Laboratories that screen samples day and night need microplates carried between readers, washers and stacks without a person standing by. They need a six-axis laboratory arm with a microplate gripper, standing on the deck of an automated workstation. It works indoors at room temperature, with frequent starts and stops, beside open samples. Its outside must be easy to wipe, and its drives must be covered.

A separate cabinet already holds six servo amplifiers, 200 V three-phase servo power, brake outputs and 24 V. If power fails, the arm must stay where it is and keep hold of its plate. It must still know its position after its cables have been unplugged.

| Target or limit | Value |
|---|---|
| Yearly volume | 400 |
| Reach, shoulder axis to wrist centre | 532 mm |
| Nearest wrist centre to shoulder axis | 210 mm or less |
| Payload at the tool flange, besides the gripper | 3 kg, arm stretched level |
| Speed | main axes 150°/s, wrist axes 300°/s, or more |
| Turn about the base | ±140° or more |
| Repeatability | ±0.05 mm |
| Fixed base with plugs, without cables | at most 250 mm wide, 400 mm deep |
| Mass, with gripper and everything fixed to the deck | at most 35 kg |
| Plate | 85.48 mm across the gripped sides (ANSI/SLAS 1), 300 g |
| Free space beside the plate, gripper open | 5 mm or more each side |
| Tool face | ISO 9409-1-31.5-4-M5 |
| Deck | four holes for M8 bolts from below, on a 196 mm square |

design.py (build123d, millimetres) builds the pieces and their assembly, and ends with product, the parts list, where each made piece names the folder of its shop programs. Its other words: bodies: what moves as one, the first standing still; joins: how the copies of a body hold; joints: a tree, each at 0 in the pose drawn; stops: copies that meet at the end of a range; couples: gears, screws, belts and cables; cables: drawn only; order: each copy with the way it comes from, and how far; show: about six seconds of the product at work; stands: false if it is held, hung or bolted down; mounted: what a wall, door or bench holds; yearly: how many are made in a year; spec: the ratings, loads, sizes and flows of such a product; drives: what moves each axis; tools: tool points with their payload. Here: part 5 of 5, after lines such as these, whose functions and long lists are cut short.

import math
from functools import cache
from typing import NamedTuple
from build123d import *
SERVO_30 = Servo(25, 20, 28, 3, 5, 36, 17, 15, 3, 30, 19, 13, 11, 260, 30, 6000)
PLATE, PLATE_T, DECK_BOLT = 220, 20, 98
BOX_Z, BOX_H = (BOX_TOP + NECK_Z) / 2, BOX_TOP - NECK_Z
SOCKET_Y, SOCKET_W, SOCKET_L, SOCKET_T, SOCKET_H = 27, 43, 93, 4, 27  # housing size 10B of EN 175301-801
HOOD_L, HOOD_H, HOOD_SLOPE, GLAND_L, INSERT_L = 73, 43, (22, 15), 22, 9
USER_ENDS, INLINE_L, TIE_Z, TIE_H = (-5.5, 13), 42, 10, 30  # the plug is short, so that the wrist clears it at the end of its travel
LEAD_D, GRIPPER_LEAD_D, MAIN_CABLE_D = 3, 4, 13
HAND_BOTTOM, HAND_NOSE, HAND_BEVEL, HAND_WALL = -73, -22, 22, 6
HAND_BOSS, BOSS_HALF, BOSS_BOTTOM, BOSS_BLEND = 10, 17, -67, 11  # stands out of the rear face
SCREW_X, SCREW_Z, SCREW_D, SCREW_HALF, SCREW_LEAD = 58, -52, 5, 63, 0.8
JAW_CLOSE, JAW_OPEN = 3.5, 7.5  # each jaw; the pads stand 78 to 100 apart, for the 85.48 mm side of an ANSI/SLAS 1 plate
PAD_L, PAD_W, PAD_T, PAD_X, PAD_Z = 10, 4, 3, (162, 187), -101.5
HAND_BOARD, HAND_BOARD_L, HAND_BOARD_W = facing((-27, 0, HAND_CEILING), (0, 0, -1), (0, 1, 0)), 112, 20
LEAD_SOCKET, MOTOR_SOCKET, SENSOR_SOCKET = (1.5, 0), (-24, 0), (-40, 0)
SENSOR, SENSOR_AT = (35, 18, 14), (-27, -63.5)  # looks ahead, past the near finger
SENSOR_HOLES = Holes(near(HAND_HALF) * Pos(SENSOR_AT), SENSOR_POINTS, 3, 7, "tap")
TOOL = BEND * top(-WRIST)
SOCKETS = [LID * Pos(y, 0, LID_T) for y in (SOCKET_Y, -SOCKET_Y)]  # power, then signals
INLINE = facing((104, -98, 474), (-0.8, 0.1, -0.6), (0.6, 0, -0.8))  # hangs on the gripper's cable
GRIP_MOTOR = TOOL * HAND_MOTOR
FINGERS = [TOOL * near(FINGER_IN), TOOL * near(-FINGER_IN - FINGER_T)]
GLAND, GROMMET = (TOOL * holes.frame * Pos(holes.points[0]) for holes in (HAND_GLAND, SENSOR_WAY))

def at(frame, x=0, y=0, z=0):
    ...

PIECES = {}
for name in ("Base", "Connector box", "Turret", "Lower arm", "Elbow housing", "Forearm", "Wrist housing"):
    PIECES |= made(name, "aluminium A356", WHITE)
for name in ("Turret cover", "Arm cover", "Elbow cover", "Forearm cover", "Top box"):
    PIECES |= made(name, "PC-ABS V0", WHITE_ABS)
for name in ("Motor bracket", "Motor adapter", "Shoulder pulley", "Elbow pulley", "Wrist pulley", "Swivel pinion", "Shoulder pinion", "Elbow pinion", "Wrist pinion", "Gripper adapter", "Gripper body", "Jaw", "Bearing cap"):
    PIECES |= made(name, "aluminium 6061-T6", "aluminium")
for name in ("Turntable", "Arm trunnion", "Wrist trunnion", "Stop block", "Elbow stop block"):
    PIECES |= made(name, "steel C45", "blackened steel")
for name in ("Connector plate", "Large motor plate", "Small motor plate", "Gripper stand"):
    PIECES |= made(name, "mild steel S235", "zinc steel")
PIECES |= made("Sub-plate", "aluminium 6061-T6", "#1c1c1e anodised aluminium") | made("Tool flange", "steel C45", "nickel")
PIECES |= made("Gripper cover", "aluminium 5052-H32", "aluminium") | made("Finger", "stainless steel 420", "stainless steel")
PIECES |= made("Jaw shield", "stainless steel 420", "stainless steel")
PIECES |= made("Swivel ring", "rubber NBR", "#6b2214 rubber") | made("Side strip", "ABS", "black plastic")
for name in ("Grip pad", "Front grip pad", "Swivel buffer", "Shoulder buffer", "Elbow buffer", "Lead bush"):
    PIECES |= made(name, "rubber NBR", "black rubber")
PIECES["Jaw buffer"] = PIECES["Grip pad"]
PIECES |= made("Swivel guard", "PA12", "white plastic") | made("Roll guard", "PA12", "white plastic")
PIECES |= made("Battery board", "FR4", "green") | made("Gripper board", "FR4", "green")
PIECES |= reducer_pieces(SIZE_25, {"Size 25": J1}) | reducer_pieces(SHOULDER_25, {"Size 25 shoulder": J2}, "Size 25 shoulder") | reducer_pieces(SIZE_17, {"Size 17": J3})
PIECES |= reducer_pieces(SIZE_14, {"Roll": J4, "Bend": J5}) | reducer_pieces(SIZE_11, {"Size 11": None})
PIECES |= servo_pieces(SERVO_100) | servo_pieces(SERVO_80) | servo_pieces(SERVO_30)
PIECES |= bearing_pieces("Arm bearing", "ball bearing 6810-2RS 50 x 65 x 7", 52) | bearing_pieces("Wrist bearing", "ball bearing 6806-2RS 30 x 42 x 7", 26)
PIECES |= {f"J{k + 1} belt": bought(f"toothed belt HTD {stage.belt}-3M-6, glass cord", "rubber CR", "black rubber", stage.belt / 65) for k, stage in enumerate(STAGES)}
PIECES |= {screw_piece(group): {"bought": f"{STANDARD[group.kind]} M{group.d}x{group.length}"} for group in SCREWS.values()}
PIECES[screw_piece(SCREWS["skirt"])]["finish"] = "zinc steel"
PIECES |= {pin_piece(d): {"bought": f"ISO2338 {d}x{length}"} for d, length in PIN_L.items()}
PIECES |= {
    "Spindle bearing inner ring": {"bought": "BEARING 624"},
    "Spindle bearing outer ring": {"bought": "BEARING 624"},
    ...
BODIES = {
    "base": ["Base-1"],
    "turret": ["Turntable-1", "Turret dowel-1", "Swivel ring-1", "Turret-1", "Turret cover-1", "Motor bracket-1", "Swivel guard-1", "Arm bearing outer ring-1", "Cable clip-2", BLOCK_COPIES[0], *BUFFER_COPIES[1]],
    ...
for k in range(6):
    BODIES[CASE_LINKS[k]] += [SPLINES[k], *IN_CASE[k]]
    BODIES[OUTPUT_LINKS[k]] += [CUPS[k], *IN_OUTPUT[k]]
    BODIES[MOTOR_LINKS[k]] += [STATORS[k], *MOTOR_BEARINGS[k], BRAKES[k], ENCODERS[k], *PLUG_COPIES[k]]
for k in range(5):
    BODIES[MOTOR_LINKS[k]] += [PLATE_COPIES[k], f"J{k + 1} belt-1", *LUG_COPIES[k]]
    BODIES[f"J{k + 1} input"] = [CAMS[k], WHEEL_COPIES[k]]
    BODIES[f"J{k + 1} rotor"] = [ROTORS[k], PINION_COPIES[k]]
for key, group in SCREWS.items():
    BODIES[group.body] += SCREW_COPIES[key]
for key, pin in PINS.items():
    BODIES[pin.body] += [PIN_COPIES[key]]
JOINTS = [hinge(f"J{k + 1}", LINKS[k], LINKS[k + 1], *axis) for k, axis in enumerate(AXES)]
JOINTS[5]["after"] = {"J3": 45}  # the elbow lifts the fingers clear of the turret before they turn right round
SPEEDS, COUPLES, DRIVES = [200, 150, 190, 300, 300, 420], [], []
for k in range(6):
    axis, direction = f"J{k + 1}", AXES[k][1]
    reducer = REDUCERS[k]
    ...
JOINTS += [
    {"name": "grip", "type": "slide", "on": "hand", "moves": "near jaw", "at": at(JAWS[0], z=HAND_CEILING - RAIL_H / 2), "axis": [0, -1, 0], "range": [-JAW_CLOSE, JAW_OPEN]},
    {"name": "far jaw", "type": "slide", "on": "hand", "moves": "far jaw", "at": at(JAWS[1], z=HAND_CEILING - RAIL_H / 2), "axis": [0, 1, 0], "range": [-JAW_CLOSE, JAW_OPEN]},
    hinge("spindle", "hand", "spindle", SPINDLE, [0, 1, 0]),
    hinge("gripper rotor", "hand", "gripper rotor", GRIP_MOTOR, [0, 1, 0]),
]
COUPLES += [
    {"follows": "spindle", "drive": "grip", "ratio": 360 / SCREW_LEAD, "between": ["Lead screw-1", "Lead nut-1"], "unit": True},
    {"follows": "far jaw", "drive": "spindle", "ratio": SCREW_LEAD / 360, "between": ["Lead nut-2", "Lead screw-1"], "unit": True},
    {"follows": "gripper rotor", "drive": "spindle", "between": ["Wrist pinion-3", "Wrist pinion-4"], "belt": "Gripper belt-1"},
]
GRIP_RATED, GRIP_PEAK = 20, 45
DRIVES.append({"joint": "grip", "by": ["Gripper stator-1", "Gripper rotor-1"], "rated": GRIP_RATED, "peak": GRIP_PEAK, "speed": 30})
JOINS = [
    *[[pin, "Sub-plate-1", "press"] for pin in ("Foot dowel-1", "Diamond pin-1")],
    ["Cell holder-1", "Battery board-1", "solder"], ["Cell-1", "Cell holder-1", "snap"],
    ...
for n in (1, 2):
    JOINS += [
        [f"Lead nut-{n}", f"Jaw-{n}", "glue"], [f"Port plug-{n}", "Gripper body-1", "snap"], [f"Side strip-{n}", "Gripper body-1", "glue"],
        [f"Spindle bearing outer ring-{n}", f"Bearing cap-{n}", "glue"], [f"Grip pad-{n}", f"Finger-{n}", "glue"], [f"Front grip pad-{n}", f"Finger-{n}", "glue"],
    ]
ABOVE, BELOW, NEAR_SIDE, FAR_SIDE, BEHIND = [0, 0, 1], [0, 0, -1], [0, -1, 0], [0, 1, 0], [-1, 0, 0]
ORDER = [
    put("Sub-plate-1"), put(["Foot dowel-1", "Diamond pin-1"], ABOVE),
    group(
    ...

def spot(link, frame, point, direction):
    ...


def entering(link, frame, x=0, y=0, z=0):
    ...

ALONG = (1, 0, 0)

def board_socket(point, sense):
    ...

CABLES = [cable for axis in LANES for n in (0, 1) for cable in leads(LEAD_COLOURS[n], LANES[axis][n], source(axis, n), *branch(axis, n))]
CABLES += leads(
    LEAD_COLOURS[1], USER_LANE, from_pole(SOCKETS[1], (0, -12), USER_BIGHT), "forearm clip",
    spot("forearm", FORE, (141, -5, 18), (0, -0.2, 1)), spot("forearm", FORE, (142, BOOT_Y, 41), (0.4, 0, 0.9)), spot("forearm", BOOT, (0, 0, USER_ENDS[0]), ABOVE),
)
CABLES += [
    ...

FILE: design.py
    {"d": GRIPPER_LEAD_D, "finish": "black rubber", "through": [
        spot("forearm", INLINE, (0, 0, INLINE_L), ABOVE),
        spot("forearm", Location(), (60, -74, 430), (0.4, 1, -0.3)),
        spot("forearm", Location(), (106, -42, 438), (1, 0.2, 0.1)),
        spot("hand", Location(), (138, -50, 410), (0, -0.5, -1)),
        spot("hand", Location(), (108, -84, 374), (-1, -0.5, -0.5)),
        spot("hand", Location(), (68, -66, 358), (-0.4, 1, -0.1)),
        spot("hand", Location(), (82, -8, 366), (0.8, 0.7, 0.25)),
        entering("hand", GLAND, z=24),
        entering("hand", GLAND, z=-HAND_BOSS - HAND_WALL + 3),
        spot("hand", TOOL * HAND_BOARD, (*LEAD_SOCKET, 12), BELOW),
        board_socket(LEAD_SOCKET, -1),
    ]},
    {"d": LEAD_D, "finish": "black rubber", "through": [
        board_socket(MOTOR_SOCKET, 1),
        spot("hand", TOOL, (-12, -34, SCREW_Z), (1, -0.4, 0)),
        spot("hand", GRIP_MOTOR, (-SERVO_30.side / 2, 0, -30), ALONG),
    ]},
    {"d": LEAD_D, "finish": "black rubber", "through": [
        spot("hand", TOOL * SENSOR_HOLES.frame, (-SENSOR[0] / 2, 0, SENSOR[2] / 2), BEHIND),
        spot("hand", Location(), (92, -62, 358), (-0.1, 1, 0.1)),
        entering("hand", GROMMET, z=8),
        entering("hand", GROMMET, z=-HAND_WALL),
        spot("hand", TOOL * HAND_BOARD, (*SENSOR_SOCKET, 11), BELOW),
        board_socket(SENSOR_SOCKET, -1),
    ]},
    *[{"d": MAIN_CABLE_D, "finish": "#8d8f8a rubber", "through": [
        spot("base", socket, (0, 0, SOCKET_H + HOOD_H + GLAND_L), ABOVE), spot("base", socket, (50, -BOX_Z - PLATE_T + MAIN_CABLE_D / 2, 200), (1, 0, 0.6)),
    ]} for socket in SOCKETS],
]

product = {
    "name": "Six-axis laboratory arm with microplate gripper",
    "yearly": 400,
    "pieces": PIECES,
    "bodies": BODIES,
    "joins": JOINS,
    "joints": JOINTS,
    "couples": COUPLES,
    "stops": [
        {"joint": joint, "at": end, "between": [f"Jaw buffer-{n}", "Gripper cover-1"]}
        for joint, buffers in (("grip", (1, 2)), ("far jaw", (3, 4))) for n, end in zip(buffers, (JAW_OPEN, -JAW_CLOSE))
    ],
    "drives": DRIVES,
    "tools": [{"on": "Tool flange-1", "at": at(TOOL), "payload_kg": 3}],
    "cables": CABLES,
    "order": ORDER,
    "show": [
        {"move": {"grip": JAW_OPEN, "J2": 50, "J3": 30, "J5": 20}, "seconds": 1.2},
        {"move": {"grip": 0}, "seconds": 0.4},
        {"move": {"J2": 10, "J3": 35, "J5": -25}, "seconds": 0.8},
        {"move": {"J1": -110, "J6": 90}, "seconds": 1.1},
        {"move": {"J2": 40, "J3": 28, "J5": 12}, "seconds": 0.7},
        {"move": {"grip": JAW_OPEN}, "seconds": 0.3},
        {"move": {"J1": 60, "J2": 0, "J3": 70, "J4": 90, "J5": 50, "J6": -90}, "seconds": 1.5},
        {"move": {"J1": 0, "J2": 0, "J3": 0, "J4": 0, "J5": 0, "J6": 0, "grip": 0}, "seconds": 1.2},
    ],
    "stands": False,
    "mounted": ["Sub-plate-1"],
    "spec": {
        "grams": 29200,
        "volts": 200,
        "mates": [["Tool flange-1", "PCD 31.5"]],
        "loads": [{"on": "Finger-1", "newtons": GRIP_PEAK, "way": NEAR_SIDE, "at": at(FINGERS[0], sum(PAD_X) / 2, PAD_Z)}],
    },
}
